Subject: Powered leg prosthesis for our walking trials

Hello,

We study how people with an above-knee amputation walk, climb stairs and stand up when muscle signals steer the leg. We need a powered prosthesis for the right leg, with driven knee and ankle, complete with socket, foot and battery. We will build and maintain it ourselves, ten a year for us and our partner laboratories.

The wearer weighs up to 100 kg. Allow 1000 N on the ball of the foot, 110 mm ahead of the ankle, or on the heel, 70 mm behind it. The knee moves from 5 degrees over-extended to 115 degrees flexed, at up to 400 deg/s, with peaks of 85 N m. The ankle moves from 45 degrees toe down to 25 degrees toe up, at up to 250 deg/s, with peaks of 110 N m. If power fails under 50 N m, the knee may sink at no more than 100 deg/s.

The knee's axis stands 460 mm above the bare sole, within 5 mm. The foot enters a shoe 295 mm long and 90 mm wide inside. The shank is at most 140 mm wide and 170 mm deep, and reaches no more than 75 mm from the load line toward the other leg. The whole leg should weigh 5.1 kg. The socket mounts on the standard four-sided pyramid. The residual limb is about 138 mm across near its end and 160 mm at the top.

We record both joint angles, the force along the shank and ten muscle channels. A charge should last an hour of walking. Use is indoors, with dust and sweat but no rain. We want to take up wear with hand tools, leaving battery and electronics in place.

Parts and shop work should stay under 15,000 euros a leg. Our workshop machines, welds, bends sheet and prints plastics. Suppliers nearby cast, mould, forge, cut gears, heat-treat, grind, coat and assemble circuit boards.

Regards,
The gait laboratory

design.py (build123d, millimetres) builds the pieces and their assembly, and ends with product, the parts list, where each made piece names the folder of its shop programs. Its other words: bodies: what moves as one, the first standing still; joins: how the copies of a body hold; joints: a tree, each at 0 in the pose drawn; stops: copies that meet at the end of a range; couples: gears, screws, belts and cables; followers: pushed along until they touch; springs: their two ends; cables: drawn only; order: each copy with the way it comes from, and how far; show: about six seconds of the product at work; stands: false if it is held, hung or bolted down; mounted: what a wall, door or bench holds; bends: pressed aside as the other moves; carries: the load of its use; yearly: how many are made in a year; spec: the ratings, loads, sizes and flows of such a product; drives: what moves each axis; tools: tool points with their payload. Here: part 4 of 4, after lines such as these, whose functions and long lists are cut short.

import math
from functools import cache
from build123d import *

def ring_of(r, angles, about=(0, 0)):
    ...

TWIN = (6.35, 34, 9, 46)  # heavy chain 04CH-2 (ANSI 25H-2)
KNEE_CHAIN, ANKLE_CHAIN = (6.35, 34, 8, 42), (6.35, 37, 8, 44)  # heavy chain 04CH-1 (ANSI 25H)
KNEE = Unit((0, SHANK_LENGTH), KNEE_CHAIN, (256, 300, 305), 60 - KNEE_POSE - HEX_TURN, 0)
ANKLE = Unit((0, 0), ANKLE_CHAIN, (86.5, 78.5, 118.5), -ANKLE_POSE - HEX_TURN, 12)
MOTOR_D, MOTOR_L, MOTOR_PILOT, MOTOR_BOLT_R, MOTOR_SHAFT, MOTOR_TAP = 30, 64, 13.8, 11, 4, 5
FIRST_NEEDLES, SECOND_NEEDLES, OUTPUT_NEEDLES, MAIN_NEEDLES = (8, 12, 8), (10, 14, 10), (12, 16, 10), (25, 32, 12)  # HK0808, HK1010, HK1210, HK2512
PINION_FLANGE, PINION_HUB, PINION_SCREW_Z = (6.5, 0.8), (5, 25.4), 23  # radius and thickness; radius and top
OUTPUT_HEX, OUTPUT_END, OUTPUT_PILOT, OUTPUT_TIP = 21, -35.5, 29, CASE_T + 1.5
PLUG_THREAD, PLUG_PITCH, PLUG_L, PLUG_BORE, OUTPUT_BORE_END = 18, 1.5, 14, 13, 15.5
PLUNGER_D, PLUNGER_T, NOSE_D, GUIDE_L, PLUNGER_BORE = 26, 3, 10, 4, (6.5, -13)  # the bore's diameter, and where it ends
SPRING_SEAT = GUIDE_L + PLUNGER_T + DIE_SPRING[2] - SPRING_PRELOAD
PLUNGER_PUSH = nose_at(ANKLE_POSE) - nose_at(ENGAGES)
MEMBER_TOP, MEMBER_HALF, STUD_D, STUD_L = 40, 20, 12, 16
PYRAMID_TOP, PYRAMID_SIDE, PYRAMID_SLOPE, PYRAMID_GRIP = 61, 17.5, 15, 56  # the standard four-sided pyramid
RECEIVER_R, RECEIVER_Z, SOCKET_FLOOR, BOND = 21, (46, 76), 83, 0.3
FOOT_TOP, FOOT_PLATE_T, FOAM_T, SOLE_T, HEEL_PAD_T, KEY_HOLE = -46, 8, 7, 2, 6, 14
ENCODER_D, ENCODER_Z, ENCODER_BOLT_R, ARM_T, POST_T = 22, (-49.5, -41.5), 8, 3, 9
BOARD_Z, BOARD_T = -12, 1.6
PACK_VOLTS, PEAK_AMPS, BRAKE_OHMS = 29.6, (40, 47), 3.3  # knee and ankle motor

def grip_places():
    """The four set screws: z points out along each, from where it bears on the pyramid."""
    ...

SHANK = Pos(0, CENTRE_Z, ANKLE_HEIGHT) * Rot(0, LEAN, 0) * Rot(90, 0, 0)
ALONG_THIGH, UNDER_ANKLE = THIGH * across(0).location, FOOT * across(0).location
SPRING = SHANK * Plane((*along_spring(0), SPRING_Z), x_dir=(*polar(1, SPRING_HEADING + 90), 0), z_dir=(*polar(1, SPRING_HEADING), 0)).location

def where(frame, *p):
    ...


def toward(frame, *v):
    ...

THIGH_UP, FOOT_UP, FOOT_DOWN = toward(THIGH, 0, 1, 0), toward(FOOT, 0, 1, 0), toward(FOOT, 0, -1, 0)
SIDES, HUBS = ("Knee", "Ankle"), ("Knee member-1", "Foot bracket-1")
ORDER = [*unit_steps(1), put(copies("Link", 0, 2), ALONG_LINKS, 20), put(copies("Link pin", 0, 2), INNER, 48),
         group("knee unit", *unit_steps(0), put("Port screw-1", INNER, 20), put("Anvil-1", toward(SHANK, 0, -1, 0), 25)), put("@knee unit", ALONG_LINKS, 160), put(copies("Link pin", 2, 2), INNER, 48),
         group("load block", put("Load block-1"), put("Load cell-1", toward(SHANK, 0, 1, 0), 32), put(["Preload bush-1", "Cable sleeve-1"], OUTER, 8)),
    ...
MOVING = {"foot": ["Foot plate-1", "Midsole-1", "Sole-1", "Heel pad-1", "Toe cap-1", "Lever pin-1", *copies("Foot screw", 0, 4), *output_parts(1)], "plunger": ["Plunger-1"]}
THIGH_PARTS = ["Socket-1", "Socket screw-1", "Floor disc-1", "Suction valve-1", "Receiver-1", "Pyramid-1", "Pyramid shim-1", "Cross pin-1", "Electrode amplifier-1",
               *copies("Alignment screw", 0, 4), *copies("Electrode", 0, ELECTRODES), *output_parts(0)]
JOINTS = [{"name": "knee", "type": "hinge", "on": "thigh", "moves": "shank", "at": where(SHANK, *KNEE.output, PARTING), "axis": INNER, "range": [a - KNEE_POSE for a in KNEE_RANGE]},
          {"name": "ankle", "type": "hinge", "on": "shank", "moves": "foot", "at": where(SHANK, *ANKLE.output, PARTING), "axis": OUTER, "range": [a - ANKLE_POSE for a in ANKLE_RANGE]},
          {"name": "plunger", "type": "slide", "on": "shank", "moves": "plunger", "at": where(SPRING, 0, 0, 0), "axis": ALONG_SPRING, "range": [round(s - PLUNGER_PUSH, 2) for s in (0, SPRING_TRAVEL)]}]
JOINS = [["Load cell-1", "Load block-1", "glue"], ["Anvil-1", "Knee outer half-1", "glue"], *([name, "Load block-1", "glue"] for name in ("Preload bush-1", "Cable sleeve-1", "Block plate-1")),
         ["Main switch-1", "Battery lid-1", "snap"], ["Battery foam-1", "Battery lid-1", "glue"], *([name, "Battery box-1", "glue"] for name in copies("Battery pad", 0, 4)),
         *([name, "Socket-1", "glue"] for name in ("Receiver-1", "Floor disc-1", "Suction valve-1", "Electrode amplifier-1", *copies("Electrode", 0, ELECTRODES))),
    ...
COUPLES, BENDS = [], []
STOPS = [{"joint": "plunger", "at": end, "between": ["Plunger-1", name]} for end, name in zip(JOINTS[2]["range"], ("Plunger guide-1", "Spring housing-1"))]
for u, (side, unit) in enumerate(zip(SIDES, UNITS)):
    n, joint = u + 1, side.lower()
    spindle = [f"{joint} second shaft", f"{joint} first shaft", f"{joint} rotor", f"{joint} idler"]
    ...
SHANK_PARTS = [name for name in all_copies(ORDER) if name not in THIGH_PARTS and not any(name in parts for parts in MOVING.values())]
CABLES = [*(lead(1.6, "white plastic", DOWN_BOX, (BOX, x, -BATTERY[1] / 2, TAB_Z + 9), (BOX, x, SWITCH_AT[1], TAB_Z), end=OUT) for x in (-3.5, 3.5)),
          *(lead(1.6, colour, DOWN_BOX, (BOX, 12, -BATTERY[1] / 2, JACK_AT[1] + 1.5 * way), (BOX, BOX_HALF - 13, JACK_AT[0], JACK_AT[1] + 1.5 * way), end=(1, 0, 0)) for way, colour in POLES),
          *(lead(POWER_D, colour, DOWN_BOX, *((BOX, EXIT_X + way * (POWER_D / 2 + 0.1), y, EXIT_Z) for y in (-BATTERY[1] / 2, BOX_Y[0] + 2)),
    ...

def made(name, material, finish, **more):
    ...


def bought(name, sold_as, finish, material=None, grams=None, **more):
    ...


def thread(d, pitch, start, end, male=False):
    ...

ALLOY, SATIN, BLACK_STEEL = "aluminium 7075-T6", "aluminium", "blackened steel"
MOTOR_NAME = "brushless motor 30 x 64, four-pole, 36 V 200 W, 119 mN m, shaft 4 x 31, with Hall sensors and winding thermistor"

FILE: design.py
PIECES = {name: piece for entry in [
    *(made(f"{side} {part}", ALLOY, SATIN) for side in SIDES for part in ("outer half", "inner half", "cap")),
    *(made(name, ALLOY, SATIN) for name in ("Small carrier", "Large carrier", "Small cap", "Large cap", "Motor cap", "Motor bridge", "Pulley", "Link", "Knee member", "Foot bracket", "Spring housing", "Plunger guide", "Floor disc")),
    made("Load block", ALLOY, "dark grey paint"), made("Block plate", "aluminium 5052-H32", "#4a4b52 paint"),
    *(made(name, "case-hardening steel 16MnCr5", "steel") for name in ("First shaft", "Second shaft", "Plunger")),
    *(made(f"{name} sprocket", "alloy steel 42CrMo4", BLACK_STEEL) for name in (*SIDES, "Twin")),
    made("Output shaft", "alloy steel 42CrMo4", "steel", threads=[thread(PLUG_THREAD, PLUG_PITCH, (0, 0, OUTPUT_END), (0, 0, OUTPUT_END + PLUG_L + 3))]),
    made("End plug", ALLOY, SATIN, threads=[thread(PLUG_THREAD, PLUG_PITCH, (0, 0, 3), (0, 0, PLUG_L), True)]),
    *(made(f"{size} tie rod", "steel C45", BLACK_STEEL) for size in ("Small", "Large")), *(made(name, "stainless spring steel 301", "steel") for name in ("Anvil", "Pyramid shim")),
    *(made(name, "acetal (POM)", "black plastic") for name in ("Small washer", "Large washer", "Main washer", "Sprocket washer")),
    *(made(name, "TPU", "#d9a441 plastic") for name in ("Stop pad", "Preload bush")), made("Foot plate", ALLOY, "#1d1d20 paint"), made("Midsole", "foam", "#5fa8d8 plastic"),
    *(made(name, "rubber", "black rubber") for name in ("Sole", "Heel pad")), made("Toe cap", "foam", "black rubber"),
    *(made(name, "foam", "dark grey plastic") for name in ("Battery foam", "Battery pad")), made("Socket", "PA12", "#26272c plastic"), made("Battery box", "PA12", "black plastic"),
    *(made(name, "PA12", "light grey plastic") for name in ("Battery lid", "Knee encoder arm", "Ankle encoder arm")), made("Control board", "FR4", "green plastic"),
    *(bought(name, size, BLACK_STEEL) for name, size in {
        "Case screw": "ISO4762 M3x20", "Port screw": "ISO4762 M3x5", "Small cap screw": "ISO10642 M2x8", "Large cap screw": "ISO10642 M2.5x10", "Grease screw": "ISO4026 M4x3",
        "Motor screw": "ISO4762 M3x30", "Pinion screw": "ISO4026 M3x3", "Pulley screw": "ISO4762 M3x6", "Sprocket screw": "ISO10642 M4x8", "Clamp screw": "ISO4762 M5x16",
        "Housing screw": "ISO10642 M4x12", "Block screw": "ISO4762 M3x12", "Plate screw": "ISO7380 M3x6", "Alignment screw": "ISO4026 M8x12", "Socket screw": "ISO10642 M10x20",
        "Foot screw": "ISO10642 M6x20", "Arm screw": "ISO4762 M3x16", "Encoder screw": "ISO4762 M2.5x8", "Box screw": "ISO4762 M3x10", "Lid screw": "ISO7380 M3x8",
        "Resistor screw": "ISO4762 M3x10", "Board screw": "ISO7380 M3x6"}.items()),
    *(bought(name, f"ISO2338 {size}", "steel") for name, size in {"Case dowel": "3x10", "Link pin": "6x35", "Sprocket dowel": "6x8", "Housing dowel": "6x12", "Cross pin": "4x32"}.items()),
    bought("Lever pin", "hardened dowel pin ISO 8734 8 x 32", "steel", "steel", 12.5), bought("Lid insert", "INSERT M3x4", "brass"), bought("Encoder magnet", "MAGNET 6x3", "nickel"),
    bought("Preload screw", "shoulder screw 4 x 6, M3, 12.9", BLACK_STEEL, "steel", 1.7, threads=[thread(3, 0.5, (0, 0, -1.5), (0, 0, -7), True)]),
    bought("Ankle spring", "die spring ISO 10243, extra heavy, 25 x 12.5, free length 64, 161 N/mm", "yellow paint", "spring steel", 103),
    bought("Cap ring", "ORING 30x1", "black rubber"), bought("Grommet", "rubber grommet for a 12 mm hole, 12 x 8, 2 mm panel", "black rubber", "rubber", 0.95, flexible=True),
    *(bought(f"{name} bearing {part}", f"drawn cup needle bearing HK{d:02}{width:02}, {d} x {outside} x {width}", "steel", "steel", g)
      for name, (d, outside, width), grams in (("First", FIRST_NEEDLES, (1.5, 1.2)), ("Second", SECOND_NEEDLES, (2.3, 1.8)), ("Output", OUTPUT_NEEDLES, (2.6, 2.2)), ("Main", MAIN_NEEDLES, (11, 9)))
      for part, g in zip(("cup", "needles"), grams)),
    bought("Output race", "inner ring for needle bearings IR 8 x 12 x 10, hardened and ground", "steel", "steel", 4.8),
    *(bought(f"{name} bearing {ring}", f"sealed ball bearing {size}", "steel", "steel", g)
      for name, size, grams in (("Outboard", "624-2RS, 4 x 13 x 5", (2.1, 1)), ("Idler", "688-2RS, 8 x 16 x 5", (2.4, 1.4))) for ring, g in zip(("outer", "inner"), grams)),
    *(bought(f"{side} twin chain", f"heavy roller chain 04CH-2 (ANSI 25H-2), duplex, riveted endless, {TWIN[3]} pitches", "grey steel", "steel", 96) for side in SIDES),
    *(bought(f"{side} chain", f"heavy roller chain 04CH-1 (ANSI 25H), riveted endless, {stage[3]} pitches", "grey steel", "steel", round(1.08 * stage[3])) for side, stage in zip(SIDES, (KNEE_CHAIN, ANKLE_CHAIN))),
    *(bought(f"{side} belt", "timing belt round-tooth 3 mm, 15 wide, endless, 312 long, 104 teeth, oil-resistant", "black rubber", "rubber", 11, flexible=True) for side in SIDES),
    bought("Motor stator", MOTOR_NAME, "black paint", "steel", 242, threads=[thread(3, 0.5, (*p, 0), (*p, -MOTOR_TAP)) for p in ring_of(MOTOR_BOLT_R, range(0, 360, 90))]),
    bought("Motor rotor", MOTOR_NAME, "steel", "steel", 58),
    bought("Motor pinion", "timing pulley 3 mm pitch, 11 teeth, 15 mm belt, bore 4, flanged", "steel", "steel", 8.5, threads=[thread(3, 0.5, (PINION_HUB[0], 0, PINION_SCREW_Z), (2, 0, PINION_SCREW_Z))]),
    bought("Pyramid", "prosthetic pyramid adapter with M12 stud, 125 kg", "titanium", "titanium", 52, threads=[thread(STUD_D, 1.75, (0, 0, MEMBER_TOP), (0, 0, MEMBER_TOP - STUD_L), True)]),
    bought("Receiver", "prosthetic pyramid receiver with prong and M10 centre hole, 125 kg", "titanium", "titanium", 110,
           threads=[thread(10, 1.5, (0, 0, RECEIVER_Z[1]), (0, 0, PYRAMID_TOP + 1.5)), *(thread(8, 1.25, where(p, 0, 0, 14), where(p, 0, 0, 4)) for p in grip_places())]),
    bought("Suction valve", "one-way suction valve for prosthetic sockets, 22 mm, with release button", "black plastic", "ABS", 7),
    bought("Electrode", "active bipolar muscle electrode 16 mm, 5 V", "dark grey plastic", "ABS", 4), bought("Electrode amplifier", "ten-channel muscle signal amplifier with CAN output, 5 V 0.3 W", "black plastic", "ABS", 16),
    bought("Encoder", "absolute magnetic encoder 22 mm, 13 bit, SSI, 5 V 0.1 W", "#d8c23a plastic", "PBT", 8, threads=[thread(2.5, 0.45, (*p, 0), (*p, 6)) for p in ring_of(ENCODER_BOLT_R, (0, 180))]),
    bought("Cable sleeve", "rubber cable sleeve 4 x 2.6, 5 long", "black rubber", "rubber", 0.05, flexible=True),
    bought("Load cell", "button load cell 16 x 7, 5 kN, 1 kOhm bridge, 3.3 V", "steel", "stainless steel", 8),
    bought("Battery", "lithium polymer battery pack 8S 29.6 V 4 Ah, 40 A (80 A for 10 s), with protection and balancing board, charging input, switch input and thermistor", "blue plastic", "lithium polymer", 730),
    bought("Main switch", "rocker switch 21 x 15, snap-in, 1-pole, 6 A 250 V", "black plastic", "PA6", 5),
    bought("Charging socket", "DC panel socket 5.5 x 2.1, M8 x 1, 48 V 3 A", "nickel", "brass", 4, threads=[thread(8, 1, (0, 0, 0), (0, 0, -8), True)]),
    bought("Socket nut", "panel nut M8 x 1, 11 across flats", "nickel", "brass", 0.9, threads=[thread(8, 1, (0, 0, 0), (0, 0, 2))]),
    bought("Brake resistor", f"power resistor TO-247, {BRAKE_OHMS} Ohm 100 W, insulated", "black plastic", "ceramic", 4),
    bought("Standoff", "male-female hexagon standoff M3 x 12 + 6, 5.5 across flats, brass", "brass", "brass", 2.6,
           threads=[thread(3, 0.5, (0, 0, -0.75), (0, 0, -6), True), thread(3, 0.5, (0, 0, -BOARD_Z), (0, 0, -BOARD_Z - 6))]),
    *(bought(f"{side} phase connector", f"keyed three-pole motor connector MR60, header with {contacts}, and its plug, 60 A peak", "#e0b81e plastic", "PA6", 9)
      for side, contacts in zip(SIDES, ("pins", "sockets"))),
    bought("Battery connector", "keyed two-pole battery connector XT60, header and plug, 60 A, 100 A peak", "#e0b81e plastic", "PA6", 7),
    bought("Brake connector", "keyed two-pole connector XT30, header and plug, 30 A peak", "#e0b81e plastic", "PA6", 2),
    bought("Signal connector", "keyed seven-pole connector JST PH, header and plug, 2 A", "white plastic", "PA6", 0.8),
    bought("Buzzer", "buzzer 12 x 9.5 for circuit boards, with its own oscillator, 5 V 30 mA", "black plastic", "ABS", 1.5),
    bought("Service socket", "box header 2 x 5, 2.54 mm, 1 A", "black plastic", "PBT", 1.2),
] for name, piece in entry.items()}

product = {
    "name": "Powered knee and ankle prosthesis", "yearly": 10, "pieces": PIECES,
    "bodies": {"thigh": THIGH_PARTS, "shank": SHANK_PARTS, **MOVING}, "joins": JOINS, "joints": JOINTS, "stops": STOPS, "couples": COUPLES, "bends": BENDS,
    "followers": [{"joint": "plunger", "between": ["Plunger-1", "Lever pin-1"], "toward": -1}],
    "springs": [{"copy": "Ankle spring-1", "from": ["plunger", where(SPRING, 0, 0, GUIDE_L + PLUNGER_T + PLUNGER_PUSH)], "to": ["shank", where(SPRING, 0, 0, SPRING_SEAT)]}],
    # The peaks take 0.82 and 0.97 N m at the motor; the ankle's spring adds to its drive.
    "drives": [{"joint": "knee", "by": ["Motor stator-1", "Motor rotor-1"], "rated": KNEE.rated, "peak": 85, "speed": 400},
               {"joint": "ankle", "by": ["Motor stator-2", "Motor rotor-2"], "rated": ANKLE.rated, "peak": 110, "speed": 250}],
    "tools": [{"on": "Foot plate-1", "at": where(UNDER_ANKLE, -50, 0, FOOT_TOP), "payload_kg": 0.6}],  # a foot shell and a shoe
    "cables": CABLES, "order": ORDER, "stands": False, "mounted": ["Socket-1"],
    "carries": [{"on": ["Foot plate-1"], "newtons": 1000, "way": toward(SHANK, 0, 1, 0)}],  # a wearer of 100 kg
    "show": [{"move": {"knee": 12, "ankle": -12}, "seconds": 0.7}, {"move": {"knee": 2, "ankle": 14}, "seconds": 0.9}, {"move": {"knee": 40, "ankle": -30}, "seconds": 0.9},
             {"move": {"knee": 95, "ankle": 0}, "seconds": 1.3}, {"move": {"knee": 45, "ankle": 12}, "seconds": 0.9}, {"move": {"knee": -8, "ankle": 4}, "seconds": 0.8},
             {"move": {"knee": 0, "ankle": 0}, "seconds": 0.5}],
    "spec": {"grams": 5100, "volts": PACK_VOLTS, "watts": 400,
             "loads": [{"joint": "knee", "newton_metres": 85}, {"joint": "ankle", "newton_metres": 110},
                       *({"on": "Foot plate-1", "newtons": 1000, "way": FOOT_UP, "at": where(UNDER_ANKLE, x, 0, FOOT_TOP - FOOT_PLATE_T)} for x in (-110, 70))]},  # ball and heel
}
